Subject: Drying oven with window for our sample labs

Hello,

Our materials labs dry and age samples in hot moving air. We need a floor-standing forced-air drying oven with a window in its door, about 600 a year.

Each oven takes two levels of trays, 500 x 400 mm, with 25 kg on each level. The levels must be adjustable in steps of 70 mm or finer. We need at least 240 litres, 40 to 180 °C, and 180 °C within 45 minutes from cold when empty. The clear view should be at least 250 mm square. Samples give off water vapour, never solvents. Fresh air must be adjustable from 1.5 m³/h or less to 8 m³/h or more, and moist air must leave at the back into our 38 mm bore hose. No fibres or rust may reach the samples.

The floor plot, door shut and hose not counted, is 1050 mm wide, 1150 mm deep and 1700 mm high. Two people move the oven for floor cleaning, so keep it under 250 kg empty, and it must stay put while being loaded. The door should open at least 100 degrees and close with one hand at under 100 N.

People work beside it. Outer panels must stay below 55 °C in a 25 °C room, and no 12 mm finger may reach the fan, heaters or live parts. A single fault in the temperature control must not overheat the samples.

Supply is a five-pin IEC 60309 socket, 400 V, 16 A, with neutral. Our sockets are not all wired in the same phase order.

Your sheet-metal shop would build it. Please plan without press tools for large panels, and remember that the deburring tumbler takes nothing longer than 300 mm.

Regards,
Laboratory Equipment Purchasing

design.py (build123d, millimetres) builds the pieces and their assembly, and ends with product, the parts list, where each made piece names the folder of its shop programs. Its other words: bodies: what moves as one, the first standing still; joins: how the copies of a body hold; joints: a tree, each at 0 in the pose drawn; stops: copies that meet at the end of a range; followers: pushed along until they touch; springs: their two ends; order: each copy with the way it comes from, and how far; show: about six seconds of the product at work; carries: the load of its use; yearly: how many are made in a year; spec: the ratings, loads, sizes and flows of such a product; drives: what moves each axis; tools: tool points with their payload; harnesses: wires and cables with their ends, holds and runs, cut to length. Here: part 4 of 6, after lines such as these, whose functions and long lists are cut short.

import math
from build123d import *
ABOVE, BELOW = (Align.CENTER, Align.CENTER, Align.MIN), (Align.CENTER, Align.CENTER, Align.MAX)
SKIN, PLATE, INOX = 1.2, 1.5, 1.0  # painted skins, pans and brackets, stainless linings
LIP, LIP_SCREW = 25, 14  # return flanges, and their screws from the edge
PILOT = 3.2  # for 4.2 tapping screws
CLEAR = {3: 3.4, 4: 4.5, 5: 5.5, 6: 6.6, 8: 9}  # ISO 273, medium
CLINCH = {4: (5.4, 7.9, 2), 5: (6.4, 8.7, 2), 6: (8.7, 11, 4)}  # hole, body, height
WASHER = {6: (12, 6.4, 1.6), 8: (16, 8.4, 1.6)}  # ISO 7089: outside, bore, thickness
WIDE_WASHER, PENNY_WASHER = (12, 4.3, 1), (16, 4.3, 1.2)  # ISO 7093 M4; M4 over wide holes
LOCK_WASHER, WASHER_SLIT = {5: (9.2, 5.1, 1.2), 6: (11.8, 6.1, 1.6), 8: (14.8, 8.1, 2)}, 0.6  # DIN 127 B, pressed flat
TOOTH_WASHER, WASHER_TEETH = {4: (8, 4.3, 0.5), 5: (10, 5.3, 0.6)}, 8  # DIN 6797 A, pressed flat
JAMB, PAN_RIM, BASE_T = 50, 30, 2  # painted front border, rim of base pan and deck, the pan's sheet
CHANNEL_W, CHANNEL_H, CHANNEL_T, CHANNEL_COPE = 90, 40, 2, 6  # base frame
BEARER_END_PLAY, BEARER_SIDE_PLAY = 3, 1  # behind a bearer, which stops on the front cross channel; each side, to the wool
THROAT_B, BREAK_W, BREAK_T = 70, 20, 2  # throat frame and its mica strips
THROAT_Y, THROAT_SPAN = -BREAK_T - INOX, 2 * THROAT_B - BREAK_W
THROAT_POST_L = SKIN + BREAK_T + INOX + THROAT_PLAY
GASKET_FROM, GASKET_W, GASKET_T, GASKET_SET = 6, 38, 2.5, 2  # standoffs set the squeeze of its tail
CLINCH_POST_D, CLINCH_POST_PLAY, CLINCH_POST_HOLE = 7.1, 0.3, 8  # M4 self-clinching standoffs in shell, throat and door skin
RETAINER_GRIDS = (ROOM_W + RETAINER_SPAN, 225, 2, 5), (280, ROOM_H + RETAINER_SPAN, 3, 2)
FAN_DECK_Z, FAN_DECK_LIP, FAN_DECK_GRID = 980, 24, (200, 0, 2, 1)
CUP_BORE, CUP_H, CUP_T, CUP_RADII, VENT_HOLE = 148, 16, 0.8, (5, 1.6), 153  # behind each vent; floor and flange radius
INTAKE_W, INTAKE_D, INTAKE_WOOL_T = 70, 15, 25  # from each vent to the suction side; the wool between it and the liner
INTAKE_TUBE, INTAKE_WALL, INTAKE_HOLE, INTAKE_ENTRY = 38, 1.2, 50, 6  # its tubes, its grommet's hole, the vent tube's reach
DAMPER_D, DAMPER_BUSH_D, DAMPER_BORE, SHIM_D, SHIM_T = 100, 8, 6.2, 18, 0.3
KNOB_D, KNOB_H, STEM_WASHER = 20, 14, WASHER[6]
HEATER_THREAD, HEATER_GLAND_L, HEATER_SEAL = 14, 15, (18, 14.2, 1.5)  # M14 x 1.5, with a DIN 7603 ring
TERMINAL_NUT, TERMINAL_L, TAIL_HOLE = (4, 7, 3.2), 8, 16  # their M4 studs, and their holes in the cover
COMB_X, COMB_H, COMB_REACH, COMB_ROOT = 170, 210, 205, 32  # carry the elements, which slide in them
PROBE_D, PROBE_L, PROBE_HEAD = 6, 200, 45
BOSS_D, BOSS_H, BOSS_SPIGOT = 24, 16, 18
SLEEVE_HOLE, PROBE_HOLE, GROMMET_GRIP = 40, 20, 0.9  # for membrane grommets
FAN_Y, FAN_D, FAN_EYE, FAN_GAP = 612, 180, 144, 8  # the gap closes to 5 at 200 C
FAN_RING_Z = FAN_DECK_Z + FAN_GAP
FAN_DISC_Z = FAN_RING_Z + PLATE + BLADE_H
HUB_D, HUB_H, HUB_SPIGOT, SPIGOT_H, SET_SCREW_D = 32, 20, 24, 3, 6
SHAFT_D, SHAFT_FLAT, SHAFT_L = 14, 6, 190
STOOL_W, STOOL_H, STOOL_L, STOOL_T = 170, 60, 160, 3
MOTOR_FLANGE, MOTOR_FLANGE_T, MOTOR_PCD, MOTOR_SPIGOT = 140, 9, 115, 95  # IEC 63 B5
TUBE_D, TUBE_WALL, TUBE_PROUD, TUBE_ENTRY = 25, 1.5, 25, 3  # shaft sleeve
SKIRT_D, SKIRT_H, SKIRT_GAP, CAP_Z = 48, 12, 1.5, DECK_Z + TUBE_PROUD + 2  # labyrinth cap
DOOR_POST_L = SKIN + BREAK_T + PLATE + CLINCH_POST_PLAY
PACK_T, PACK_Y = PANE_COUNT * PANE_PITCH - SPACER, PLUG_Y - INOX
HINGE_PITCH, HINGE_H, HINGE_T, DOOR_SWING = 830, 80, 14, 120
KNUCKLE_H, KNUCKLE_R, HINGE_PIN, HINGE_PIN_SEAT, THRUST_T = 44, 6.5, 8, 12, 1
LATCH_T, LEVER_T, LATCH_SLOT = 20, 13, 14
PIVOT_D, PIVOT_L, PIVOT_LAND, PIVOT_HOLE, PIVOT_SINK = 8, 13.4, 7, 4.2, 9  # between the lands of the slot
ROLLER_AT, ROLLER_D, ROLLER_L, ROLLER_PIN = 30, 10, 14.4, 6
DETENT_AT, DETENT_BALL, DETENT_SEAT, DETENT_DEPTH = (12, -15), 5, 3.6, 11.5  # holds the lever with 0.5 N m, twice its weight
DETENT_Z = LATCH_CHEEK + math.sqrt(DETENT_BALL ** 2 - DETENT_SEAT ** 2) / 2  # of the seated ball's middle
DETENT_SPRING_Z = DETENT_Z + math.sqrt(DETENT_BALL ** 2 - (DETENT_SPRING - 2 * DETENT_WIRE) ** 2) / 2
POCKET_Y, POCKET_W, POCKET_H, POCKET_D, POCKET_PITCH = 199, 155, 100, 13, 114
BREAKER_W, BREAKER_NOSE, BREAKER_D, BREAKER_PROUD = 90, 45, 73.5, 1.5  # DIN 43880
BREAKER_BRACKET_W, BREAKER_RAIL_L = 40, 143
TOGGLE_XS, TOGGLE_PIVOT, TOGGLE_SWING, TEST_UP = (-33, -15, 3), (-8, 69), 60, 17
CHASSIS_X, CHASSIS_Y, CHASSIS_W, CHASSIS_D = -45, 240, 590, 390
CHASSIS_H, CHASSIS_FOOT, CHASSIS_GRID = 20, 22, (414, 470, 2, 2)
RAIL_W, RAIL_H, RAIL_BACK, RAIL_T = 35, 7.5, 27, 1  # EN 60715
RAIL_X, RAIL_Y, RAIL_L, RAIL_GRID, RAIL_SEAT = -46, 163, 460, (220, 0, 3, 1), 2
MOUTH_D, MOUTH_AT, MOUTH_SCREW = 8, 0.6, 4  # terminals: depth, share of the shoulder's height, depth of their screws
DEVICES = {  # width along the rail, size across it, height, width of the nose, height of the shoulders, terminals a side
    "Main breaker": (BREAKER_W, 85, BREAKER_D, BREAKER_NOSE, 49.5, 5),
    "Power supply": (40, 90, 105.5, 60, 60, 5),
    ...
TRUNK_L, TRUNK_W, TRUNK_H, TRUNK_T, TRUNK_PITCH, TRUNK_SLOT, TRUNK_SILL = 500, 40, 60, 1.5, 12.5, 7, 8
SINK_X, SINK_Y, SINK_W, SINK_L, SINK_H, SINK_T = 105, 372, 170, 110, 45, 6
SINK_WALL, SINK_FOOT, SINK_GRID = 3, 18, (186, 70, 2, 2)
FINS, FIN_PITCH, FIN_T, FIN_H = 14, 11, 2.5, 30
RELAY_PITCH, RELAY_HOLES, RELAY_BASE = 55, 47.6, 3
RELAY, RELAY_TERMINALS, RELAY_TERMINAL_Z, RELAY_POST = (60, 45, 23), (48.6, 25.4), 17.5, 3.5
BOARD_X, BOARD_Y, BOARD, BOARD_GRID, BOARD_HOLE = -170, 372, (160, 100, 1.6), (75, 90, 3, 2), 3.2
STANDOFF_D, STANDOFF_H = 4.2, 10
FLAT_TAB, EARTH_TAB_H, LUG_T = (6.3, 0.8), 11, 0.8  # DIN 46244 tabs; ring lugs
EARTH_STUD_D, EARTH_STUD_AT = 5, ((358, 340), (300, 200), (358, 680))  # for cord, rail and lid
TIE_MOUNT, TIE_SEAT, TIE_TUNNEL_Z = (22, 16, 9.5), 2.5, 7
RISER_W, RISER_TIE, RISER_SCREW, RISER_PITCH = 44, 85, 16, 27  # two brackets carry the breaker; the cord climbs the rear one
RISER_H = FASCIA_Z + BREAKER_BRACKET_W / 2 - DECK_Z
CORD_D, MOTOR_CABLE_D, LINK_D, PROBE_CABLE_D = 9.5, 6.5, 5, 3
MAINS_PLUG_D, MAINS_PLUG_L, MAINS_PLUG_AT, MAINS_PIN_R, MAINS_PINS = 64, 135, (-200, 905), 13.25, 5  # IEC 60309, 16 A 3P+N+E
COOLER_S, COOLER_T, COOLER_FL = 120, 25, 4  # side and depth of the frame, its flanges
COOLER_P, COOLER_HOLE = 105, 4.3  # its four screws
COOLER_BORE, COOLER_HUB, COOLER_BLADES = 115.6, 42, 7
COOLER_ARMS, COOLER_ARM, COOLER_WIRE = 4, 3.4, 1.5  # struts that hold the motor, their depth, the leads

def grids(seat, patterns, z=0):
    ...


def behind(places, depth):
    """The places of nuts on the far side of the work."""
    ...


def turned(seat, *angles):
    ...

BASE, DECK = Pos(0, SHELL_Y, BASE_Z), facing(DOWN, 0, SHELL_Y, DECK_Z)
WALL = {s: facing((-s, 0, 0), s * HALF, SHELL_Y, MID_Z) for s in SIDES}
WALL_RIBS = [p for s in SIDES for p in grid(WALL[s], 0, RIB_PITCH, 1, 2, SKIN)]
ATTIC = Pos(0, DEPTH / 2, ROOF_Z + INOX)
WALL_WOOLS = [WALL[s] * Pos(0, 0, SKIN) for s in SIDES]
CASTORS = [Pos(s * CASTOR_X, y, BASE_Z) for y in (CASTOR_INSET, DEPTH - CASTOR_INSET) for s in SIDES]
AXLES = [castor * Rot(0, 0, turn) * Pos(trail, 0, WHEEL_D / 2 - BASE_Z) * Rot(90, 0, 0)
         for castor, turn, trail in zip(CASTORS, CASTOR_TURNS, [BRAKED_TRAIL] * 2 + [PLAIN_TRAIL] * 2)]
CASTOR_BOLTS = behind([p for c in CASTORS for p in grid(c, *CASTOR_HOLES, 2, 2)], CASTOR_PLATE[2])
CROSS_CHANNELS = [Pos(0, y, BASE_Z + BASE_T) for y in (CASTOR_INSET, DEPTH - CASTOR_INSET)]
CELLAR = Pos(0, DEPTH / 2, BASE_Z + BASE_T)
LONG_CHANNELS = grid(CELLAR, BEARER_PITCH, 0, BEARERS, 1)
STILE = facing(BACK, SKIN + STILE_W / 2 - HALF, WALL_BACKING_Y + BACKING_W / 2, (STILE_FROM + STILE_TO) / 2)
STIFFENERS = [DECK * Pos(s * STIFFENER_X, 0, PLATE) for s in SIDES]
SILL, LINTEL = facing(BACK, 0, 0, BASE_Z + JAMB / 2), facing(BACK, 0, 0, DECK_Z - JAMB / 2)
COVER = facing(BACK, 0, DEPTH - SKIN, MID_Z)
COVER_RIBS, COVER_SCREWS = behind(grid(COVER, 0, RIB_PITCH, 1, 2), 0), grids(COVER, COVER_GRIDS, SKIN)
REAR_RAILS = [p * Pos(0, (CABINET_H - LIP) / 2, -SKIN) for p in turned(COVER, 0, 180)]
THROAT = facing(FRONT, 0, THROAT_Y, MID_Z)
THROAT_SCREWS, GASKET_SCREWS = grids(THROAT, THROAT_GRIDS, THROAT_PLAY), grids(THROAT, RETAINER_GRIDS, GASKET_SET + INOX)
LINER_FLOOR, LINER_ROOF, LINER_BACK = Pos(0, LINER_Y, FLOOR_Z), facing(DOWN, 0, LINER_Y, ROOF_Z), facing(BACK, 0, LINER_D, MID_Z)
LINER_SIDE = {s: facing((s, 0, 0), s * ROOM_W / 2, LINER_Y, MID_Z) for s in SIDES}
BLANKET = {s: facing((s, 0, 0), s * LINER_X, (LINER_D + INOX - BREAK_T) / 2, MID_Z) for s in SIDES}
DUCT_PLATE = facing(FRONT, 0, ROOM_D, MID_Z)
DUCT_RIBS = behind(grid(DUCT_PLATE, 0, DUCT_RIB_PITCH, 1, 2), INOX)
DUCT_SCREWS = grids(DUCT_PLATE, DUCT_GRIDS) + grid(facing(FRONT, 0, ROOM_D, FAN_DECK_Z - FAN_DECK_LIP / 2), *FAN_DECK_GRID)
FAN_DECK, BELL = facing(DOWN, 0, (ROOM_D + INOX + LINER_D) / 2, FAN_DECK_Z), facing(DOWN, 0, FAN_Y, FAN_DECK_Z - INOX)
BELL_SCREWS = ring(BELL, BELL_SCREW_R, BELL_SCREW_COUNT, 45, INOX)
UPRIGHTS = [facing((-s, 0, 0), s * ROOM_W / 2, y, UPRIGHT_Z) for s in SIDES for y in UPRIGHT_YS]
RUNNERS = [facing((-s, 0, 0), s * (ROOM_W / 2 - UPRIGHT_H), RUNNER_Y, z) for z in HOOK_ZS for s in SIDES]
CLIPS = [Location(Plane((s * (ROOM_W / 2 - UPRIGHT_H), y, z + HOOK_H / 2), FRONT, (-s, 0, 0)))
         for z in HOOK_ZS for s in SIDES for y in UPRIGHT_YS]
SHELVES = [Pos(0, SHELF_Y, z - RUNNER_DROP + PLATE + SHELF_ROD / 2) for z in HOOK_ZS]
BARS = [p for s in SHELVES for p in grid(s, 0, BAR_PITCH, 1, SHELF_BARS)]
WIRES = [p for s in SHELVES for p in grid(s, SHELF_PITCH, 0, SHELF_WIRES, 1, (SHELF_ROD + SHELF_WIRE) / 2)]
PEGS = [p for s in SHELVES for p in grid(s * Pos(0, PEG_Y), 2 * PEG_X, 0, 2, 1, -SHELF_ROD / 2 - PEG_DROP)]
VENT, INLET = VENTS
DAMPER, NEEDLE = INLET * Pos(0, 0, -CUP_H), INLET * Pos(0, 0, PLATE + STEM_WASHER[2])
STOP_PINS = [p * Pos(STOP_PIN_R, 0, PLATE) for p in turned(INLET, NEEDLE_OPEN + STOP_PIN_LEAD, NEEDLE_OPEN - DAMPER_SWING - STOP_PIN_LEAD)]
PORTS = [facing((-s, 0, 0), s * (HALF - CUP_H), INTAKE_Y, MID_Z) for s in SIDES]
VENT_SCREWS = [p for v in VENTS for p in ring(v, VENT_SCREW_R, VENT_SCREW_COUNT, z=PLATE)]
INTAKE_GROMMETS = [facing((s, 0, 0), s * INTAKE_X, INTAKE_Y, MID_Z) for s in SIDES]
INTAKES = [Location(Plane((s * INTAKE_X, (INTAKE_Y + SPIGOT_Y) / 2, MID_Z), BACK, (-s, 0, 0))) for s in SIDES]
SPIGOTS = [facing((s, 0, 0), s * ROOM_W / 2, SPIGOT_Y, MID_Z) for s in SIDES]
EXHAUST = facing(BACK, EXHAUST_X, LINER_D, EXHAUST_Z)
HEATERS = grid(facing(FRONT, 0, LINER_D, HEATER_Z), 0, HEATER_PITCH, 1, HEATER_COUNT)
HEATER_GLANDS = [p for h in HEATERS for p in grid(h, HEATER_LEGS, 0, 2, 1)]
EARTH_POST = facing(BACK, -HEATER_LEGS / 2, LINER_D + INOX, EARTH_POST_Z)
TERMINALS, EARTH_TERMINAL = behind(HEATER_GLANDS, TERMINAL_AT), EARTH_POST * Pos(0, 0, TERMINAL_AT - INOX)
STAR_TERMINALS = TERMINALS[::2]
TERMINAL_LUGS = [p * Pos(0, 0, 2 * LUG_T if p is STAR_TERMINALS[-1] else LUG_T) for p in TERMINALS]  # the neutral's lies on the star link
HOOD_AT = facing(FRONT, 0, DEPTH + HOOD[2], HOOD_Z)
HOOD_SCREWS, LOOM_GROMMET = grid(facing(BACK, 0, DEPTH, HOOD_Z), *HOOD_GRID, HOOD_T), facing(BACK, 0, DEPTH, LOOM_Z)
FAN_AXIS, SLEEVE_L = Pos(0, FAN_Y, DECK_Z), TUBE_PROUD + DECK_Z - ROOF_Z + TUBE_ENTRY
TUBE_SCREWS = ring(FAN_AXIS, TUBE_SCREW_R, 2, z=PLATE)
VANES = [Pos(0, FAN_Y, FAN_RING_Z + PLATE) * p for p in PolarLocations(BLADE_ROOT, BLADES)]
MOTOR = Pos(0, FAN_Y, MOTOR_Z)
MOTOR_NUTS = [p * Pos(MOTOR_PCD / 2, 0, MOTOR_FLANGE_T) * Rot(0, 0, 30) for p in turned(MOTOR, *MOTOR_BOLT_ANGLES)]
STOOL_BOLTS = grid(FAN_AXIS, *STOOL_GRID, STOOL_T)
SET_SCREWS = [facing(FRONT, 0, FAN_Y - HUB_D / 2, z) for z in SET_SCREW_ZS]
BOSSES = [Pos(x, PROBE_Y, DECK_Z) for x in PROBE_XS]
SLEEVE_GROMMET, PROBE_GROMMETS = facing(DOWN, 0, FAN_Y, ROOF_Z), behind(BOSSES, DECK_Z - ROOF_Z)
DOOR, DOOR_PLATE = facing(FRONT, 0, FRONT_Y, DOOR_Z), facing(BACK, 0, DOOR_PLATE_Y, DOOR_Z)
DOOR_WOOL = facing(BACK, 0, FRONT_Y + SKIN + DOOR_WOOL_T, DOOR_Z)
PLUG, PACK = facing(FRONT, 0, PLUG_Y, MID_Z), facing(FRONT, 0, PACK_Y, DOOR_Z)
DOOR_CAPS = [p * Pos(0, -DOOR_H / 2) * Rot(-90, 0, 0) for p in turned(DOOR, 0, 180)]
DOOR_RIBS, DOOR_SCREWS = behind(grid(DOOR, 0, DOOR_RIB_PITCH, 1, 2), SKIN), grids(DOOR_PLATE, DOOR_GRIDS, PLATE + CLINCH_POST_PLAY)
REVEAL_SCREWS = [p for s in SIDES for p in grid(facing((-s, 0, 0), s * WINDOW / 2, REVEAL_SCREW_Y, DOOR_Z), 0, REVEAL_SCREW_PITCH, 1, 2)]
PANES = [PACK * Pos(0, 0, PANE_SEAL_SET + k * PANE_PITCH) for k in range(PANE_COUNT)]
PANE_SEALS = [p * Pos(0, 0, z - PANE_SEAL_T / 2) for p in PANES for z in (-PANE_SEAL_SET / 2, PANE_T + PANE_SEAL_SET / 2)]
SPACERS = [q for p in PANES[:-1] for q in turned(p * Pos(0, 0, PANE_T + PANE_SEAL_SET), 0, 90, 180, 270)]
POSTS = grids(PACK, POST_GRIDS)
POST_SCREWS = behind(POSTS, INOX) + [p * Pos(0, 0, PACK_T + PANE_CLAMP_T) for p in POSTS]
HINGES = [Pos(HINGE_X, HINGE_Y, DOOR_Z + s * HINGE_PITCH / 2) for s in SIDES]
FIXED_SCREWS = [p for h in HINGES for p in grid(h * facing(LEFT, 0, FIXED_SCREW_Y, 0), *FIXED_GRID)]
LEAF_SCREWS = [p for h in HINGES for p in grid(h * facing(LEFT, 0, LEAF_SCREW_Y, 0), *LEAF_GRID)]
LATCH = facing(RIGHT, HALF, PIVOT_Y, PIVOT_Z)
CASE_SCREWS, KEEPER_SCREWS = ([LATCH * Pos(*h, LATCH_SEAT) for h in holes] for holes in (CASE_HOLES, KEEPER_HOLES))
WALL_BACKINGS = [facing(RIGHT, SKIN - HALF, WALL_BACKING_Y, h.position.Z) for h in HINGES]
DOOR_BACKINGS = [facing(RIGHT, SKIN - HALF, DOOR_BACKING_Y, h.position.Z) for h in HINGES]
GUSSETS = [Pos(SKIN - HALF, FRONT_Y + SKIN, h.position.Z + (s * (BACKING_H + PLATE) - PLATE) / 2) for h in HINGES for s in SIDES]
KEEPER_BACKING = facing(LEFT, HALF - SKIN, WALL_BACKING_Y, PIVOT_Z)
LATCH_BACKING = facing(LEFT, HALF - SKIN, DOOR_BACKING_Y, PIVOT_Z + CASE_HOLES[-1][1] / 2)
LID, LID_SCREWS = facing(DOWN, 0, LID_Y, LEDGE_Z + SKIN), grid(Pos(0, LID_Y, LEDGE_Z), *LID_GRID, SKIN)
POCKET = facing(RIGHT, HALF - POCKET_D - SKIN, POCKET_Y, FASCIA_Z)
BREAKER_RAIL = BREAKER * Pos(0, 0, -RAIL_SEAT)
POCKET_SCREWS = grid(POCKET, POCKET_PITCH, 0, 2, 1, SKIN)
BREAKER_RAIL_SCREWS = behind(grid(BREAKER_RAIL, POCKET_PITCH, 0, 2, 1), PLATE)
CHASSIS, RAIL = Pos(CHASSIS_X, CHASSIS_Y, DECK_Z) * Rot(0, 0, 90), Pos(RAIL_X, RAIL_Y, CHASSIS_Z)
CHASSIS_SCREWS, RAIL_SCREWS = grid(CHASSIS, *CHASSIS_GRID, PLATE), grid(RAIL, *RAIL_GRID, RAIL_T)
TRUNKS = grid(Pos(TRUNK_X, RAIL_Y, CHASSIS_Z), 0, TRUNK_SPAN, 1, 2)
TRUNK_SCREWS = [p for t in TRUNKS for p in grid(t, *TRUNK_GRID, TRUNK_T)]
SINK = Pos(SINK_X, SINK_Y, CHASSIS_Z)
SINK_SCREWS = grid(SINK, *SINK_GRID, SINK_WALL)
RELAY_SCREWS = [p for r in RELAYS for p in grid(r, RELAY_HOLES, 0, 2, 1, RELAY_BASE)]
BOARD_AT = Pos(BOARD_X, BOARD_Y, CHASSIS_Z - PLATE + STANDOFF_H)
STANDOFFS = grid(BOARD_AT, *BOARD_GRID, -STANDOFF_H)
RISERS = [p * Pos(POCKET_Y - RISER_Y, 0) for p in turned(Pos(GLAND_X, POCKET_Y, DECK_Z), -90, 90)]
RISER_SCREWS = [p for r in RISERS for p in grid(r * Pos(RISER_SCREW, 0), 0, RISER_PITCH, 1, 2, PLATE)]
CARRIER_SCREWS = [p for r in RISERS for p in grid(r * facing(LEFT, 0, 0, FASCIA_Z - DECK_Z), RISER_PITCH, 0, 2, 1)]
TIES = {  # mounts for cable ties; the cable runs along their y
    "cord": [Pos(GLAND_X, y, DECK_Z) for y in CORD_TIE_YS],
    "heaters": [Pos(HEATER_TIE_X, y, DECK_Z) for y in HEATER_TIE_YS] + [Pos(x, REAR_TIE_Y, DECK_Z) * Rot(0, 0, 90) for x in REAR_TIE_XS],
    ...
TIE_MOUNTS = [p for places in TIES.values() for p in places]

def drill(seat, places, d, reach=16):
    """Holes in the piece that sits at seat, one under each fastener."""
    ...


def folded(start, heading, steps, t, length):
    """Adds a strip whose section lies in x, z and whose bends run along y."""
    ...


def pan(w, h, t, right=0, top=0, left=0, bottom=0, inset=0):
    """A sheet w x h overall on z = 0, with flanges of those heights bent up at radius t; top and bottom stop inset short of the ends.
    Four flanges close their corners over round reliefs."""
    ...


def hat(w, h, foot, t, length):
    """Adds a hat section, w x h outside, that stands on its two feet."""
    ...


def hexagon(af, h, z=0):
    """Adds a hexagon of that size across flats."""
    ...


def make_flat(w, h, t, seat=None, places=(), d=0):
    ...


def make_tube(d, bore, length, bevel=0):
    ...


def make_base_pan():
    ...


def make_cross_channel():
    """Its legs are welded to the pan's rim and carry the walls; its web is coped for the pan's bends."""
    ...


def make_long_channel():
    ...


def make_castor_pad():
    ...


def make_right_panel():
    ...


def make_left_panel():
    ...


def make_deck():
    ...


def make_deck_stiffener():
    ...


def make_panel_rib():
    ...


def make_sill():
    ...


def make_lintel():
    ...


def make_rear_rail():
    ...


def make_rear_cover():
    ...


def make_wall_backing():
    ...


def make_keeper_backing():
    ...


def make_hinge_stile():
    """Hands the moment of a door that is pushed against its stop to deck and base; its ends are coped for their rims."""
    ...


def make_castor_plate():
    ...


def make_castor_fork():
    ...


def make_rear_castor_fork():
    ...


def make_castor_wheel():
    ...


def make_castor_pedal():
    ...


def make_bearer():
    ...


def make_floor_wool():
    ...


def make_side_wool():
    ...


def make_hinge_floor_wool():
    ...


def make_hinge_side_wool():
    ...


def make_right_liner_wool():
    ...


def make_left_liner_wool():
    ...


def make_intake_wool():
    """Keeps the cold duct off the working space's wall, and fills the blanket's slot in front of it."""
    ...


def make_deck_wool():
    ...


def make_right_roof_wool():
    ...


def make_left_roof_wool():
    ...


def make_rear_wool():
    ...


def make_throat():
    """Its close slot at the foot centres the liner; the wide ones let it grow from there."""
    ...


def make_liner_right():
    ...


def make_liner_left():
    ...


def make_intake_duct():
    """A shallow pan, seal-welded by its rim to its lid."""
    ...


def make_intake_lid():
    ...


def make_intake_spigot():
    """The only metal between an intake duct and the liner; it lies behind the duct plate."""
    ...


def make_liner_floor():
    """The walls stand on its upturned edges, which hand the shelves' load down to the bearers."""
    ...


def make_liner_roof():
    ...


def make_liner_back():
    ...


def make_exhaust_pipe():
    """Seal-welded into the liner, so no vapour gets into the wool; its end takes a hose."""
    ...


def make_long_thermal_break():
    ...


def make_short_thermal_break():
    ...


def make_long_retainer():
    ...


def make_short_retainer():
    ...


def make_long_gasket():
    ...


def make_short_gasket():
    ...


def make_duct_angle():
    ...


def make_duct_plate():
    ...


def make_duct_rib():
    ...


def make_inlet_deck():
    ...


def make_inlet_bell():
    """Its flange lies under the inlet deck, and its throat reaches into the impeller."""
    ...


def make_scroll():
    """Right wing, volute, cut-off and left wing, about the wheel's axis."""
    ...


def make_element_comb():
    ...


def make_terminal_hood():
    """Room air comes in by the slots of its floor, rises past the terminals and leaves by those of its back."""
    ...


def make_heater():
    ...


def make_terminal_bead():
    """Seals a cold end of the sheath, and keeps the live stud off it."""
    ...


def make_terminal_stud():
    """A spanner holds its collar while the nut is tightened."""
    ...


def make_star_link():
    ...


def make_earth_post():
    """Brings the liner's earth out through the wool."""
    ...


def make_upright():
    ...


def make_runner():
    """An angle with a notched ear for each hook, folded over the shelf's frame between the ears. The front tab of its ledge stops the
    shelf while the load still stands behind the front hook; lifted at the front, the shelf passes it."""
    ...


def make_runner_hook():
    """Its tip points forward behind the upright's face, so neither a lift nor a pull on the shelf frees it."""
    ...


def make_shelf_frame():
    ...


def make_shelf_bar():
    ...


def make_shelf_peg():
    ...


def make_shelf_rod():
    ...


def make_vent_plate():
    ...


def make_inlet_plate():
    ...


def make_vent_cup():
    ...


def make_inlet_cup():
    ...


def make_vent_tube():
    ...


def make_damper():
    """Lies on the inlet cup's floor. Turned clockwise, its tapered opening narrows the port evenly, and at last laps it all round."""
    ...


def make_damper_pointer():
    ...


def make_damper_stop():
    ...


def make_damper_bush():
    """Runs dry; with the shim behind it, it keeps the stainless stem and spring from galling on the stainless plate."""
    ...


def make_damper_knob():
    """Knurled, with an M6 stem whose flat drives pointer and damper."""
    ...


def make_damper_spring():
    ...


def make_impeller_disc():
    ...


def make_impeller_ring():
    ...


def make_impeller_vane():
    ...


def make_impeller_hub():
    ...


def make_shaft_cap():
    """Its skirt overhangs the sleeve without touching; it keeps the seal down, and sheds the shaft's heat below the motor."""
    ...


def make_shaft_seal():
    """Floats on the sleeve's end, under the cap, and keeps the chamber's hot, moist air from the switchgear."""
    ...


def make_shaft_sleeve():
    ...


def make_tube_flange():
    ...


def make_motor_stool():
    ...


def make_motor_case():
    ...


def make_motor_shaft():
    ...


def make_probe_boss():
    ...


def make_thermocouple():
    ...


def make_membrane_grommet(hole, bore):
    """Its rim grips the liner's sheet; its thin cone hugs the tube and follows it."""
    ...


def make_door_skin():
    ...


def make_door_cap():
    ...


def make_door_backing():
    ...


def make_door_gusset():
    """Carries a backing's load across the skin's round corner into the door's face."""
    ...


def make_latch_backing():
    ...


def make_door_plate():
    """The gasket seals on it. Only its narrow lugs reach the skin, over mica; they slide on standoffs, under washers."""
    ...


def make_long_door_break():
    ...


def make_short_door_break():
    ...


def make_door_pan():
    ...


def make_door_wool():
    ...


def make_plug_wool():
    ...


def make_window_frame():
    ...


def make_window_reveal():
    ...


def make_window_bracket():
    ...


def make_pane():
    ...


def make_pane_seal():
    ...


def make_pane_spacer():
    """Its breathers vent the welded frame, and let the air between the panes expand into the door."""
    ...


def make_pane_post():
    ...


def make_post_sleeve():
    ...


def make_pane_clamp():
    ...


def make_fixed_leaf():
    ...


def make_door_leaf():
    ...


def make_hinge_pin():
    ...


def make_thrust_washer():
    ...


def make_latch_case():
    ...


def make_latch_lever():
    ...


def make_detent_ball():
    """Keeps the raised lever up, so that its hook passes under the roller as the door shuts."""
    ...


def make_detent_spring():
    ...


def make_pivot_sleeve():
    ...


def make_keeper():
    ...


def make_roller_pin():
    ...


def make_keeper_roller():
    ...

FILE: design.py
def make_breaker_pocket():
    with BuildPart() as pocket:
        add(pan(POCKET_W + 2 * SKIN, POCKET_H + 2 * SKIN, SKIN, *[POCKET_D] * 4))
        Box(BREAKER_W + 0.6, BREAKER_NOSE + 1, 10, mode=Mode.SUBTRACT)
        drill(POCKET, POCKET_SCREWS, CLEAR[4])
    return pocket.part


def make_breaker_bracket():
    deep, bend = BREAKER_D + RAIL_SEAT - SKIN - BREAKER_PROUD, (-90, PLATE)
    with BuildPart() as bracket:
        foot, leg = LIP - 2 * PLATE, deep - 3 * PLATE
        folded((POCKET_W / 2 - LIP, deep - PLATE / 2), 0, [foot, bend, leg, bend, POCKET_W - 4 * PLATE, bend, leg, bend, foot],
               PLATE, BREAKER_BRACKET_W)
        drill(BREAKER_RAIL, POCKET_SCREWS + CARRIER_SCREWS + TIES["riser"], PILOT)
        drill(BREAKER_RAIL, BREAKER_RAIL_SCREWS, CLEAR[4])
    return bracket.part


def make_cord_bracket():
    """A pair stands the breaker on the deck, so it is wired, and retightened, with the head's right wall off."""
    with BuildPart() as bracket:
        folded((LIP, PLATE / 2), 180, [LIP - 2 * PLATE, (-90, PLATE), RISER_H - 2 * PLATE], PLATE, RISER_W)
        drill(RISERS[0], RISER_SCREWS + CARRIER_SCREWS + TIES["riser"][1:], CLEAR[5])
        drill(RISERS[0], TIES["riser"][:1], PILOT)
    return bracket.part


# ---- Switchgear
def din_rail(length, seat, places, d):
    with BuildPart() as rail:
        Box(length, RAIL_BACK, RAIL_H, align=ABOVE)
        with Locations((0, 0, RAIL_H)):
            Box(length, RAIL_W, RAIL_T, align=BELOW)
            Box(length, RAIL_BACK - 2 * RAIL_T, RAIL_H - RAIL_T, align=BELOW, mode=Mode.SUBTRACT)
        drill(seat, places, d)
    return rail.part


def rail_device(piece, handle=None):
    """A unit whose lips take the rail; its terminals open to +y and -y, under their screws."""
    wide, high, deep, nose, shoulder, poles = DEVICES[piece]
    with BuildPart() as device:
        Box(wide, high, shoulder, align=ABOVE)
        Box(wide, nose, deep, align=ABOVE)
        Box(wide, RAIL_W - 3, RAIL_H - RAIL_SEAT, align=ABOVE, mode=Mode.SUBTRACT)
        with Locations((0, 0, RAIL_H - RAIL_SEAT)):
            Box(wide, RAIL_W + 0.1, RAIL_T + 0.1, align=BELOW, mode=Mode.SUBTRACT)
        if poles:
            mouth = min(0.7 * wide / poles, 7)
            with Locations((0, 0, MOUTH_AT * shoulder)), GridLocations(wide / poles, high, poles, 2):
                Box(mouth, 2 * MOUTH_D, 8, mode=Mode.SUBTRACT)
            with Locations((0, 0, shoulder - MOUTH_SCREW)), GridLocations(wide / poles, high - mouth - 3, poles, 2):
                Cylinder(mouth / 2, deep, align=ABOVE, mode=Mode.SUBTRACT)
        if handle:
            with Locations((0, 0, deep)):
                Box(*handle, align=ABOVE)
    return device.part


def make_main_breaker():
    with BuildPart() as breaker:
        add(rail_device("Main breaker"))
        with Locations(*[(x, *TOGGLE_PIVOT) for x in TOGGLE_XS]):
            Cylinder(7.1, 8.2, rotation=(0, 90, 0), mode=Mode.SUBTRACT)
    return breaker.part


def make_breaker_toggle():
    with BuildPart() as toggle:
        with Locations(*[(x, 0, 0) for x in TOGGLE_XS]):
            Cylinder(7, 8, rotation=(0, 90, 0))
            Box(8, 4, 9, align=ABOVE)
        with BuildSketch(Plane.YZ.offset(TOGGLE_XS[1])), Locations((0, 11)):
            RectangleRounded(7, 6.5, 1.5)
        extrude(amount=24, both=True)
    return toggle.part


def make_test_button():
    return make_flat(9, 5, 2)


def make_mounting_plate():
    with BuildPart() as chassis:
        hat(CHASSIS_D, CHASSIS_H, CHASSIS_FOOT, PLATE, CHASSIS_W)
        drill(CHASSIS, CHASSIS_SCREWS, CLEAR[5])
        drill(CHASSIS, RAIL_SCREWS + TRUNK_SCREWS + SINK_SCREWS + TIE_MOUNTS, PILOT)
        drill(CHASSIS, STANDOFFS, STANDOFF_D)
    return chassis.part


def make_wire_duct():
    with BuildPart() as duct:
        Box(TRUNK_L, TRUNK_W, TRUNK_H, align=ABOVE)
        with Locations((0, 0, TRUNK_T)):
            Box(TRUNK_L, TRUNK_W - 2 * TRUNK_T, TRUNK_H, align=ABOVE, mode=Mode.SUBTRACT)
        with Locations((0, 0, TRUNK_SILL)), GridLocations(TRUNK_PITCH, 0, round(TRUNK_L / TRUNK_PITCH) - 1, 1):
            Box(TRUNK_SLOT, TRUNK_W, TRUNK_H, align=ABOVE, mode=Mode.SUBTRACT)
        drill(TRUNKS[0], TRUNK_SCREWS, CLEAR[4])
    return duct.part


def make_wire_duct_cover():
    with BuildPart() as cover:
        with Locations((0, 0, TRUNK_T)):
            Box(TRUNK_L, TRUNK_W + 2.4, 7, align=BELOW)
        Box(TRUNK_L, TRUNK_W, 7, align=BELOW, mode=Mode.SUBTRACT)
    return cover.part


def sink_section():
    top = (Align.CENTER, Align.MAX)
    with BuildSketch(Plane.XZ) as section:
        with Locations((0, SINK_H)):
            Rectangle(SINK_W, SINK_T, align=top)
            with GridLocations(FIN_PITCH, 0, FINS, 1):
                Rectangle(FIN_T, FIN_H, align=top)
            with GridLocations(SINK_W - SINK_WALL, 0, 2, 1):
                Rectangle(SINK_WALL, SINK_H, align=top)
        with Locations((0, SINK_WALL)), GridLocations(SINK_W + SINK_FOOT - 2 * SINK_WALL, 0, 2, 1):
            Rectangle(SINK_FOOT, SINK_WALL, align=top)
        fillet(section.vertices(), 0.8)
    return section.sketch.face()


def make_heat_sink():
    section = sink_section()
    with BuildPart() as sink:
        extrude(section, SINK_L / 2, both=True)
        drill(SINK, SINK_SCREWS, CLEAR[4])
        drill(SINK, RELAY_SCREWS, 4)
    return sink.part


def make_solid_state_relay():
    with BuildPart() as relay:
        Box(*RELAY, align=ABOVE)
        with Locations((0, 0, RELAY_BASE)), GridLocations(RELAY_HOLES + 10, 0, 2, 1):
            Box(20, 10, 30, align=ABOVE, mode=Mode.SUBTRACT)
        with Locations((0, 0, RELAY_TERMINAL_Z - RELAY_POST)), GridLocations(*RELAY_TERMINALS, 2, 2):  # terminals
            Box(12, 11, 20, align=ABOVE, mode=Mode.SUBTRACT)
            Cylinder(3.5, RELAY_POST, align=ABOVE)
        with GridLocations(RELAY_HOLES, 0, 2, 1):
            Hole(CLEAR[4] / 2)
    return relay.part


def make_controller_board():
    return make_flat(*BOARD, BOARD_AT, STANDOFFS, BOARD_HOLE)


def make_cooler_frame():
    with BuildPart() as frame:
        with BuildSketch(Plane.XY, Plane.XY.offset(COOLER_T - COOLER_FL)):
            RectangleRounded(COOLER_S, COOLER_S, (COOLER_S - COOLER_P) * 0.42)
        extrude(amount=COOLER_FL)
        with Locations((0, 0, COOLER_T / 2)):
            Cylinder(COOLER_S / 2 - 0.2, COOLER_T)
            Cylinder(COOLER_BORE / 2, COOLER_T, mode=Mode.SUBTRACT)
        with Locations((0, 0, COOLER_ARM / 2)):
            Cylinder(COOLER_HUB / 2, COOLER_ARM)  # motor's base, with the circuit board inside
        reach = (COOLER_BORE + 1 - COOLER_HUB) / 2 + 1
        with PolarLocations(COOLER_HUB / 2 - 1 + reach / 2, COOLER_ARMS):
            Box(reach, 2 * COOLER_WIRE + 1.4, COOLER_ARM, align=ABOVE)
        with GridLocations(COOLER_P, COOLER_P, 2, 2):
            Hole(COOLER_HOLE / 2)
        with Locations((0, -COOLER_HUB / 2 + 1 - COOLER_S / 2, COOLER_WIRE / 2)):
            Box(2 * COOLER_WIRE + 0.1, COOLER_S, COOLER_WIRE + 0.1, mode=Mode.SUBTRACT)  # the leads' channel, out through the flange
    return frame.part


def make_cooler_rotor():
    low, high = COOLER_ARM + 0.4, COOLER_T - 0.5
    tall, tip = high - low - 0.8, COOLER_BORE / 2 - 0.012 * COOLER_S - 0.1
    with BuildPart() as blade:
        for r, lean in ((COOLER_HUB / 2 - 0.6, 48), (tip + 2, 28)):
            c, s = math.cos(math.radians(lean)), math.sin(math.radians(lean))
            half = tall / s / 2 * 0.94
            with BuildSketch(Plane((r, 0, (low + high) / 2), (0, c, s), (1, 0, 0))):
                with BuildLine():
                    ThreePointArc((-half, 0), (0, half * 0.14 + 0.5 + COOLER_S / 150), (half, 0))
                    ThreePointArc((half, 0), (0, half * 0.14), (-half, 0))
                make_face()
        loft()
        with Locations((0, 0, (low + high) / 2)):
            Cylinder(tip, high - low, mode=Mode.INTERSECT)
    with BuildPart() as rotor:
        with Locations((0, 0, (low + high) / 2)):
            Cylinder(COOLER_HUB / 2, high - low)
        fillet(rotor.edges().group_by(Axis.Z)[-1], COOLER_HUB * 0.04)
        with PolarLocations(0, COOLER_BLADES):
            add(blade.part)
    return rotor.part


def make_cord_gland():
    with BuildPart() as gland:
        Cylinder(11, 26, align=ABOVE)
        fillet(gland.edges().sort_by(Axis.Z)[-1], 4)
        hexagon(24, 6)
        hexagon(24, 10, 8)
        Cylinder(10, 9, align=BELOW)  # M20 x 1.5
        Hole(CORD_D / 2)
    return gland.part


def make_grommet(hole, t):
    r = hole / 2
    with BuildPart() as grommet:
        with BuildSketch(Plane.XZ):
            Polygon((r - 4, -t - 2), (r, -t - 2), (r + 1.2, -t), (r, -t), (r, 0), (r + 2, 0), (r + 2, 2), (r - 4, 2), align=None)
        revolve(axis=Axis.Z)
    return grommet.part


def make_tie_mount():
    long, wide, high = TIE_MOUNT
    with BuildPart() as mount:
        Box(wide, long, high, align=ABOVE)
        fillet(mount.edges().filter_by(Axis.Z), 2)
        with Locations((0, 0, high)):
            CounterBoreHole(CLEAR[4] / 2, 4.5, high - TIE_SEAT)
        with Locations((0, 0, TIE_TUNNEL_Z)):  # tunnel for the tie
            Box(wide, 11, 2, mode=Mode.SUBTRACT)
    return mount.part


def make_earth_tab():
    with BuildPart() as tab:
        Cylinder(4, 1, align=ABOVE)
        Box(*FLAT_TAB, EARTH_TAB_H, align=ABOVE)
    return tab.part


def make_mains_plug():
    """From the cord's entry along z: gland nut, grip, collar, and the shroud round five pins."""
    with BuildPart() as plug:
        with BuildSketch(Plane.XZ):
            Polygon((0, 0), (15, 0), (18, 22), (22, 24), (28, 85), (MAINS_PLUG_D / 2, 88), (MAINS_PLUG_D / 2, 98), (28, 98),
                    (28, MAINS_PLUG_L), (25, MAINS_PLUG_L), (25, 98), (0, 98), align=None)
        revolve(axis=Axis.Z)
        with Locations((0, 0, MAINS_PLUG_L - 1)):
            with PolarLocations(MAINS_PIN_R, MAINS_PINS):
                Cylinder(2.5, 36, align=BELOW)
            with Locations((MAINS_PIN_R, 0)):  # earth
                Cylinder(3.5, 36, align=BELOW)
    return plug.part


# ---- Fasteners
def shank(d, length, tip=None, point=0.6):
    return [(d / 2, 0), (d / 2, point - length), (tip or d / 2 - point, -length), (0, -length)]


def make_round_head(d, length, head, high, socket=0, tapping=False):
    """A button head with a hexagon socket, or a pan head with a cross recess."""
    with BuildPart() as screw:
        with BuildSketch(Plane.XZ):
            with BuildLine():
                Polyline((head / 2, high / 4), (head / 2, 0), *(shank(d, length, 0.4, 0.8 * d) if tapping else shank(d, length)), (0, high),
                         (head / 4, high))
                RadiusArc((head / 4, high), (head / 2, high / 4), head / 3)
            make_face()
        revolve(axis=Axis.Z)
        with BuildSketch(Plane.XY.offset(high)):
            if socket:
                RegularPolygon(socket / 2, 6, major_radius=False)
            else:
                Rectangle(0.45 * head, 0.2 * d)
                Rectangle(0.2 * d, 0.45 * head)
        extrude(amount=-0.6 * high, mode=Mode.SUBTRACT)
    return screw.part


def make_socket_screw(d, length, head, socket, sunk=False):
    top = 0 if sunk else d
    rim = [(head / 2, 0), (d / 2, (d - head) / 2)] if sunk else [(head / 2 - 0.5, d), (head / 2, d - 0.5), (head / 2, 0), (d / 2, 0)]
    with BuildPart() as screw:
        with BuildSketch(Plane.XZ):
            Polygon((0, top), *rim, *shank(d, length)[1:], align=None)
        revolve(axis=Axis.Z)
        with BuildSketch(Plane.XY.offset(top)):
            RegularPolygon(socket / 2, 6, major_radius=False)
        extrude(amount=-0.45 * d, mode=Mode.SUBTRACT)
    return screw.part


def make_bolt(d, length, af, high):
    with BuildPart() as bolt:
        Cylinder(d / 2, length, align=BELOW)
        chamfer(bolt.edges().sort_by(Axis.Z)[0], 0.6)
        hexagon(af, high)
    return bolt.part


def make_nut(d, af, high):
    with BuildPart() as nut:
        hexagon(af, high)
        Hole(d / 2)
    return nut.part


def make_lock_washer(d):
    outside, _, t = LOCK_WASHER[d]
    with BuildPart() as washer:
        add(make_tube(*LOCK_WASHER[d]))
        Box(outside, WASHER_SLIT, t, align=(Align.MIN, Align.CENTER, Align.MIN), mode=Mode.SUBTRACT)
    return washer.part


def make_tooth_washer(d):
    """Its teeth lock the screw; on a coated panel they also bite through to the steel, and so earth it."""
    outside, bore, t = TOOTH_WASHER[d]
    with BuildPart() as washer:
        add(make_tube(outside, bore, t))
        with PolarLocations(outside / 2, WASHER_TEETH):
            Box((outside - bore) / 2, outside / 8, t, align=ABOVE, mode=Mode.SUBTRACT)
    return washer.part


def make_clinch_nut(d):
    hole, body, high = CLINCH[d]
    with BuildPart() as nut:
        Cylinder(body / 2, high, align=ABOVE)
        Cylinder(hole / 2, 0.9, align=BELOW)
        Hole(d / 2)
    return nut.part


def make_earth_stud():
    with BuildPart() as stud:
        Cylinder(EARTH_STUD_D / 2, 16, align=ABOVE)
        chamfer(stud.edges().sort_by(Axis.Z)[-1], 0.6)
    return stud.part


def make_set_screw():
    with BuildPart() as screw:
        Cylinder(SET_SCREW_D / 2, HUB_D / 2 - SHAFT_FLAT, align=BELOW)
        chamfer(screw.edges().sort_by(Axis.Z)[0], 0.6)
        with BuildSketch():
            RegularPolygon(1.5, 6, major_radius=False)
        extrude(amount=-3, mode=Mode.SUBTRACT)
    return screw.part


def each(piece, places, shift=Pos()):
    return [place * shift * piece for place in places]


def over(*washers):
    """The shift of what lies on those washers."""
    return Pos(0, 0, sum(t for _, _, t in washers))


if __name__ == "__main__":
    tapping = make_round_head(4.2, 9.5, 8, 3.4, tapping=True)
    button_m4, button_m5 = make_round_head(4, 8, 7.6, 2.2, 2.5), make_round_head(5, 10, 9.5, 2.75, 3)
    pan_m3, cap_m5, cap_m6 = make_round_head(3, 6, 5.6, 2.4), make_socket_screw(5, 20, 8.5, 4), make_socket_screw(6, 16, 10, 5)
    clinch_m4, clinch_m5, tooth_m4, tooth_m5 = make_clinch_nut(4), make_clinch_nut(5), make_tooth_washer(4), make_tooth_washer(5)
    castor_plate, castor_wheel, earth_tab, rib = make_castor_plate(), make_castor_wheel(), make_earth_tab(), make_panel_rib()
    short_m4, penny_m4 = make_round_head(4, 6, 7.6, 2.2, 2.5), make_tube(*PENNY_WASHER)
    upright_pair, level_pair = turned(THROAT, 0, 180), turned(THROAT, 90, 270)
    assembly = Compound(children=[
        BASE * make_base_pan(),  # Base pan-1
        *each(make_cross_channel(), CROSS_CHANNELS),  # Cross channel
        *each(make_long_channel(), LONG_CHANNELS),  # Long channel
        *each(make_castor_pad(), CASTORS, Pos(0, 0, BASE_T + CHANNEL_T)),  # Castor pad
        WALL[1] * make_right_panel(),  # Right panel-1
        WALL[-1] * make_left_panel(),  # Left panel-1
        *each(make_wall_backing(), WALL_BACKINGS),  # Wall backing
        STILE * make_hinge_stile(),  # Hinge stile-1
        KEEPER_BACKING * make_keeper_backing(),  # Keeper backing-1
        DECK * make_deck(),  # Deck-1
        *each(make_deck_stiffener(), STIFFENERS),  # Deck stiffener
        SILL * make_sill(),  # Sill-1
        LINTEL * make_lintel(),  # Lintel-1
        *each(make_rear_rail(), REAR_RAILS),  # Rear rail
        COVER * make_rear_cover(),  # Rear cover-1
        *each(rib, [*WALL_RIBS, *COVER_RIBS, LID * Pos(0, 0, SKIN)]),  # Panel rib
        *each(tooth_m4, COVER_SCREWS),  # Cover washer
        *each(tapping, COVER_SCREWS, over(TOOTH_WASHER[4])),  # Cover screw
        *each(castor_plate, CASTORS[:2]),  # Castor plate
        *each(make_castor_fork(), AXLES[:2]),  # Castor fork
        *each(castor_wheel, AXLES[:2]),  # Castor wheel
        *each(make_castor_pedal(), AXLES[:2]),  # Castor pedal
        *each(castor_plate, CASTORS[2:]),  # Rear castor plate
        *each(make_rear_castor_fork(), AXLES[2:]),  # Rear castor fork
        *each(castor_wheel, AXLES[2:]),  # Rear castor wheel
        *each(make_bolt(8, 16, 13, 5.3), CASTOR_BOLTS),  # Castor bolt

        *each(make_bearer(), LONG_CHANNELS, Pos(0, -BEARER_END_PLAY / 2, CHANNEL_T)),  # Bearer
        CELLAR * make_floor_wool(),  # Floor wool-1
        CELLAR * Rot(0, 0, 180) * make_hinge_floor_wool(),  # Hinge floor wool-1
        WALL_WOOLS[0] * make_side_wool(),  # Side wool-1
        WALL_WOOLS[1] * make_hinge_side_wool(),  # Hinge side wool-1
        BLANKET[1] * make_right_liner_wool(),  # Right liner wool-1
        BLANKET[-1] * make_left_liner_wool(),  # Left liner wool-1
        *each(make_intake_wool(), INTAKES),  # Intake wool
        ATTIC * make_deck_wool(),  # Deck wool-1
        ATTIC * make_right_roof_wool(),  # Right roof wool-1
        ATTIC * make_left_roof_wool(),  # Left roof wool-1
        LINER_BACK * Pos(0, 0, INOX) * make_rear_wool(),  # Rear wool-1

        LINER_FLOOR * make_liner_floor(),  # Liner floor-1
        LINER_SIDE[1] * make_liner_right(),  # Liner right-1
        LINER_SIDE[-1] * make_liner_left(),  # Liner left-1
        *each(make_intake_duct(), INTAKES),  # Intake duct
        *each(make_intake_lid(), INTAKES, Pos(0, 0, INTAKE_D)),  # Intake lid
        *each(make_intake_spigot(), SPIGOTS),  # Intake spigot
        *each(make_membrane_grommet(INTAKE_HOLE, INTAKE_TUBE), INTAKE_GROMMETS),  # Intake grommet
        LINER_ROOF * make_liner_roof(),  # Liner roof-1
        LINER_BACK * make_liner_back(),  # Liner back-1
        EXHAUST * make_exhaust_pipe(),  # Exhaust pipe-1
        THROAT * make_throat(),  # Throat-1
        *each(make_long_thermal_break(), upright_pair, Pos(0, 0, THROAT_Y)),  # Long thermal break
        *each(make_short_thermal_break(), level_pair, Pos(0, 0, THROAT_Y)),  # Short thermal break
        *each(make_tube(CLINCH_POST_D, 4, THROAT_POST_L), THROAT_SCREWS, Pos(0, 0, -THROAT_POST_L)),  # Throat standoff
        *each(penny_m4, THROAT_SCREWS),  # Throat washer
        *each(short_m4, THROAT_SCREWS, over(PENNY_WASHER)),  # Throat screw
        *each(make_long_gasket(), upright_pair),  # Long gasket
        *each(make_short_gasket(), level_pair),  # Short gasket
        *each(make_long_retainer(), upright_pair, Pos(0, 0, GASKET_SET)),  # Long retainer
        *each(make_short_retainer(), level_pair, Pos(0, 0, GASKET_SET)),  # Short retainer
        *each(make_tube(CLINCH_POST_D, 4, INOX + GASKET_SET), grids(THROAT, RETAINER_GRIDS, -INOX)),  # Retainer standoff
        *each(short_m4, GASKET_SCREWS),  # Retainer screw
        *each(make_duct_angle(), turned(DUCT_PLATE, 0, 180)),  # Duct angle
        DUCT_PLATE * make_duct_plate(),  # Duct plate-1
        *each(make_duct_rib(), DUCT_RIBS),  # Duct rib

        *each(penny_m4, DUCT_SCREWS),  # Duct plate washer
        *each(tooth_m4, DUCT_SCREWS, over(PENNY_WASHER)),  # Duct washer
        *each(button_m4, DUCT_SCREWS, over(PENNY_WASHER, TOOTH_WASHER[4])),  # Duct screw
        *each(clinch_m4, behind(DUCT_SCREWS, 2 * INOX)),  # Duct nut
        FAN_DECK * make_inlet_deck(),  # Inlet deck-1
        BELL * make_inlet_bell(),  # Inlet bell-1
        *each(tooth_m4, BELL_SCREWS),  # Bell washer
        *each(button_m4, BELL_SCREWS, over(TOOTH_WASHER[4])),  # Bell screw
        *each(clinch_m4, behind(BELL_SCREWS, 2 * INOX)),  # Bell nut
        Pos(0, FAN_Y, FAN_DECK_Z) * make_scroll(),  # Scroll-1
        *each(make_element_comb(), turned(HEATERS[1], 0, 180), Pos(COMB_X, 0)),  # Element comb
        *each(make_heater(), HEATERS),  # Heater
        *each(make_terminal_bead(), HEATER_GLANDS),  # Terminal bead
        *each(make_terminal_stud(), TERMINALS),  # Terminal stud
        STAR_TERMINALS[1] * make_star_link(),  # Star link-1
        *each(tooth_m4, [*TERMINAL_LUGS, EARTH_TERMINAL * Pos(0, 0, LUG_T)]),  # Terminal washer
        *each(make_nut(*TERMINAL_NUT), TERMINAL_LUGS, over(TOOTH_WASHER[4])),  # Terminal nut
        EARTH_POST * make_earth_post(),  # Earth post-1
        EARTH_TERMINAL * Pos(0, 0, LUG_T) * over(TOOTH_WASHER[4]) * button_m4,  # Earth screw-1
        HOOD_AT * make_terminal_hood(),  # Terminal hood-1
        *each(tooth_m4, HOOD_SCREWS),  # Hood washer
        *each(tapping, HOOD_SCREWS, over(TOOTH_WASHER[4])),  # Hood screw
        *each(make_tube(*HEATER_SEAL), HEATER_GLANDS),  # Element seal
        *each(make_nut(HEATER_THREAD, 21, 7), behind(HEATER_GLANDS, INOX)),  # Element nut
        *each(make_upright(), UPRIGHTS),  # Upright
        *each(make_runner(), RUNNERS),  # Runner
        *each(make_runner_hook(), CLIPS),  # Runner hook
        *each(make_shelf_frame(), SHELVES),  # Shelf frame
        *each(make_shelf_bar(), BARS),  # Shelf bar
        *each(make_shelf_peg(), PEGS),  # Shelf peg
        *each(make_shelf_rod(), WIRES),  # Shelf rod
        VENT * make_vent_plate(),  # Vent plate-1
        INLET * make_inlet_plate(),  # Inlet plate-1
        VENT * make_vent_cup(),  # Vent cup-1
        INLET * make_inlet_cup(),  # Inlet cup-1
        *each(make_vent_tube(), PORTS),  # Vent tube
        *each(tapping, VENT_SCREWS),  # Vent screw
        DAMPER * make_damper(),  # Damper-1
        NEEDLE * make_damper_pointer(),  # Damper pointer-1
        NEEDLE * Pos(0, 0, PLATE) * make_damper_knob(),  # Damper knob-1
        *each(make_damper_stop(), STOP_PINS),  # Damper stop
        INLET * make_damper_bush(),  # Damper bush-1
        INLET * Pos(0, 0, -SHIM_T) * make_tube(SHIM_D, DAMPER_BORE, SHIM_T),  # Damper shim-1
        INLET * Pos(0, 0, PLATE) * make_tube(*STEM_WASHER),  # Friction washer-1
        DAMPER * Pos(0, 0, PLATE) * make_damper_spring(),  # Damper spring-1
        *each(make_tube(*STEM_WASHER), behind([DAMPER], CUP_T)),  # Damper washer
        *each(make_nut(6, 10, 6), behind([DAMPER], CUP_T + STEM_WASHER[2])),  # Damper nut

        Pos(0, FAN_Y, FAN_DISC_Z) * make_impeller_disc(),  # Impeller disc-1
        Pos(0, FAN_Y, FAN_RING_Z) * make_impeller_ring(),  # Impeller ring-1
        *each(make_impeller_vane(), VANES),  # Impeller vane
        Pos(0, FAN_Y, FAN_DISC_Z + PLATE) * make_impeller_hub(),  # Impeller hub-1
        Pos(0, FAN_Y, CAP_Z) * make_shaft_cap(),  # Shaft cap-1
        FAN_AXIS * Pos(0, 0, TUBE_PROUD) * make_shaft_seal(),  # Shaft seal-1
        *each(make_set_screw(), SET_SCREWS),  # Set screw
        FAN_AXIS * Pos(0, 0, TUBE_PROUD - SLEEVE_L) * make_shaft_sleeve(),  # Shaft sleeve-1
        FAN_AXIS * make_tube_flange(),  # Tube flange-1
        *each(tapping, TUBE_SCREWS),  # Flange screw
        FAN_AXIS * make_motor_stool(),  # Motor stool-1
        *each(make_lock_washer(6), STOOL_BOLTS),  # Stool lock washer
        *each(make_bolt(6, 16, 10, 4), STOOL_BOLTS, over(LOCK_WASHER[6])),  # Stool bolt
        *each(make_clinch_nut(6), behind(STOOL_BOLTS, STOOL_T + PLATE + CHANNEL_T)),  # Stool nut
        MOTOR * make_motor_case(),  # Motor case-1
        MOTOR * make_motor_shaft(),  # Motor shaft-1
        *each(make_bolt(8, 25, 13, 5.3), behind(MOTOR_NUTS, MOTOR_FLANGE_T + STOOL_T)),  # Motor bolt
        *each(make_tube(*WASHER[8]), MOTOR_NUTS),  # Motor washer
        *each(make_lock_washer(8), MOTOR_NUTS, over(WASHER[8])),  # Motor lock washer
        *each(make_nut(8, 13, 6.8), MOTOR_NUTS, over(WASHER[8], LOCK_WASHER[8])),  # Motor nut
        *each(make_probe_boss(), BOSSES),  # Probe boss
        *each(make_thermocouple(), BOSSES, Pos(0, 0, BOSS_H)),  # Thermocouple
        SLEEVE_GROMMET * make_membrane_grommet(SLEEVE_HOLE, TUBE_D),  # Sleeve grommet-1
        *each(make_membrane_grommet(PROBE_HOLE, PROBE_D), PROBE_GROMMETS),  # Probe grommet

        DOOR * make_door_skin(),  # Door skin-1
        *each(make_door_cap(), DOOR_CAPS),  # Door cap
        *each(rib, DOOR_RIBS),  # Door rib
        *each(make_door_backing(), DOOR_BACKINGS),  # Door backing
        *each(make_door_gusset(), GUSSETS),  # Door gusset
        LATCH_BACKING * make_latch_backing(),  # Latch backing-1
        DOOR_WOOL * make_door_wool(),  # Door wool-1
        DOOR_WOOL * make_plug_wool(),  # Plug wool-1
        DOOR_PLATE * make_door_plate(),  # Door plate-1
        PLUG * make_door_pan(),  # Door pan-1
        *each(make_long_door_break(), turned(DOOR_PLATE, 0, 180), Pos(0, 0, -BREAK_T)),  # Long door break
        *each(make_short_door_break(), turned(DOOR_PLATE, 90, 270), Pos(0, 0, -BREAK_T)),  # Short door break
        *each(make_tube(CLINCH_POST_D, 4, DOOR_POST_L), DOOR_SCREWS, Pos(0, 0, -DOOR_POST_L)),  # Door standoff
        *each(make_tube(*WIDE_WASHER), DOOR_SCREWS),  # Door washer
        *each(button_m4, DOOR_SCREWS, over(WIDE_WASHER)),  # Door screw
        DOOR * make_window_frame(),  # Window frame-1
        *each(make_window_reveal(), turned(DOOR, 0, 180)),  # Window reveal
        *each(make_window_bracket(), turned(DOOR, 0, 180)),  # Window bracket
        *each(tapping, REVEAL_SCREWS),  # Reveal screw
        *each(make_pane(), PANES),  # Pane
        *each(make_pane_seal(), PANE_SEALS),  # Pane seal
        *each(make_pane_spacer(), SPACERS),  # Pane spacer
        *each(make_pane_post(), POSTS),  # Pane post
        *each(make_post_sleeve(), POSTS),  # Post sleeve
        PACK * Pos(0, 0, PACK_T) * make_pane_clamp(),  # Pane clamp-1
        *each(button_m4, POST_SCREWS),  # Post screw
        *each(make_fixed_leaf(), HINGES),  # Fixed leaf
        *each(make_door_leaf(), HINGES),  # Door leaf
        *each(make_hinge_pin(), HINGES, Pos(0, 0, HINGE_H / 2)),  # Hinge pin
        *each(make_thrust_washer(), HINGES, Pos(0, 0, KNUCKLE_H / 2)),  # Thrust washer
        *each(cap_m6, FIXED_SCREWS),  # Hinge screw
        *each(cap_m6, LEAF_SCREWS),  # Leaf screw
        LATCH * make_latch_case(),  # Latch case-1
        LATCH * Pos(0, 0, LATCH_T / 2) * make_latch_lever(),  # Latch lever-1
        LATCH * Pos(0, 0, (LATCH_T - PIVOT_L) / 2) * make_pivot_sleeve(),  # Pivot sleeve-1
        LATCH * Pos(*DETENT_AT, DETENT_Z) * make_detent_ball(),  # Detent ball-1
        LATCH * Pos(*DETENT_AT, DETENT_SPRING_Z) * make_detent_spring(),  # Detent spring-1
        LATCH * Pos(0, 0, LATCH_T) * make_socket_screw(4, 30, 8.96, 2.5, sunk=True),  # Pivot screw-1
        *each(cap_m5, CASE_SCREWS),  # Latch screw
        LATCH * make_keeper(),  # Keeper-1
        LATCH * Pos(ROLLER_AT, 0, (LATCH_T - ROLLER_L) / 2) * make_keeper_roller(),  # Keeper roller-1
        LATCH * Pos(ROLLER_AT, 0) * Rot(180, 0, 0) * make_roller_pin(),  # Roller pin-1
        *each(cap_m5, KEEPER_SCREWS),  # Keeper screw
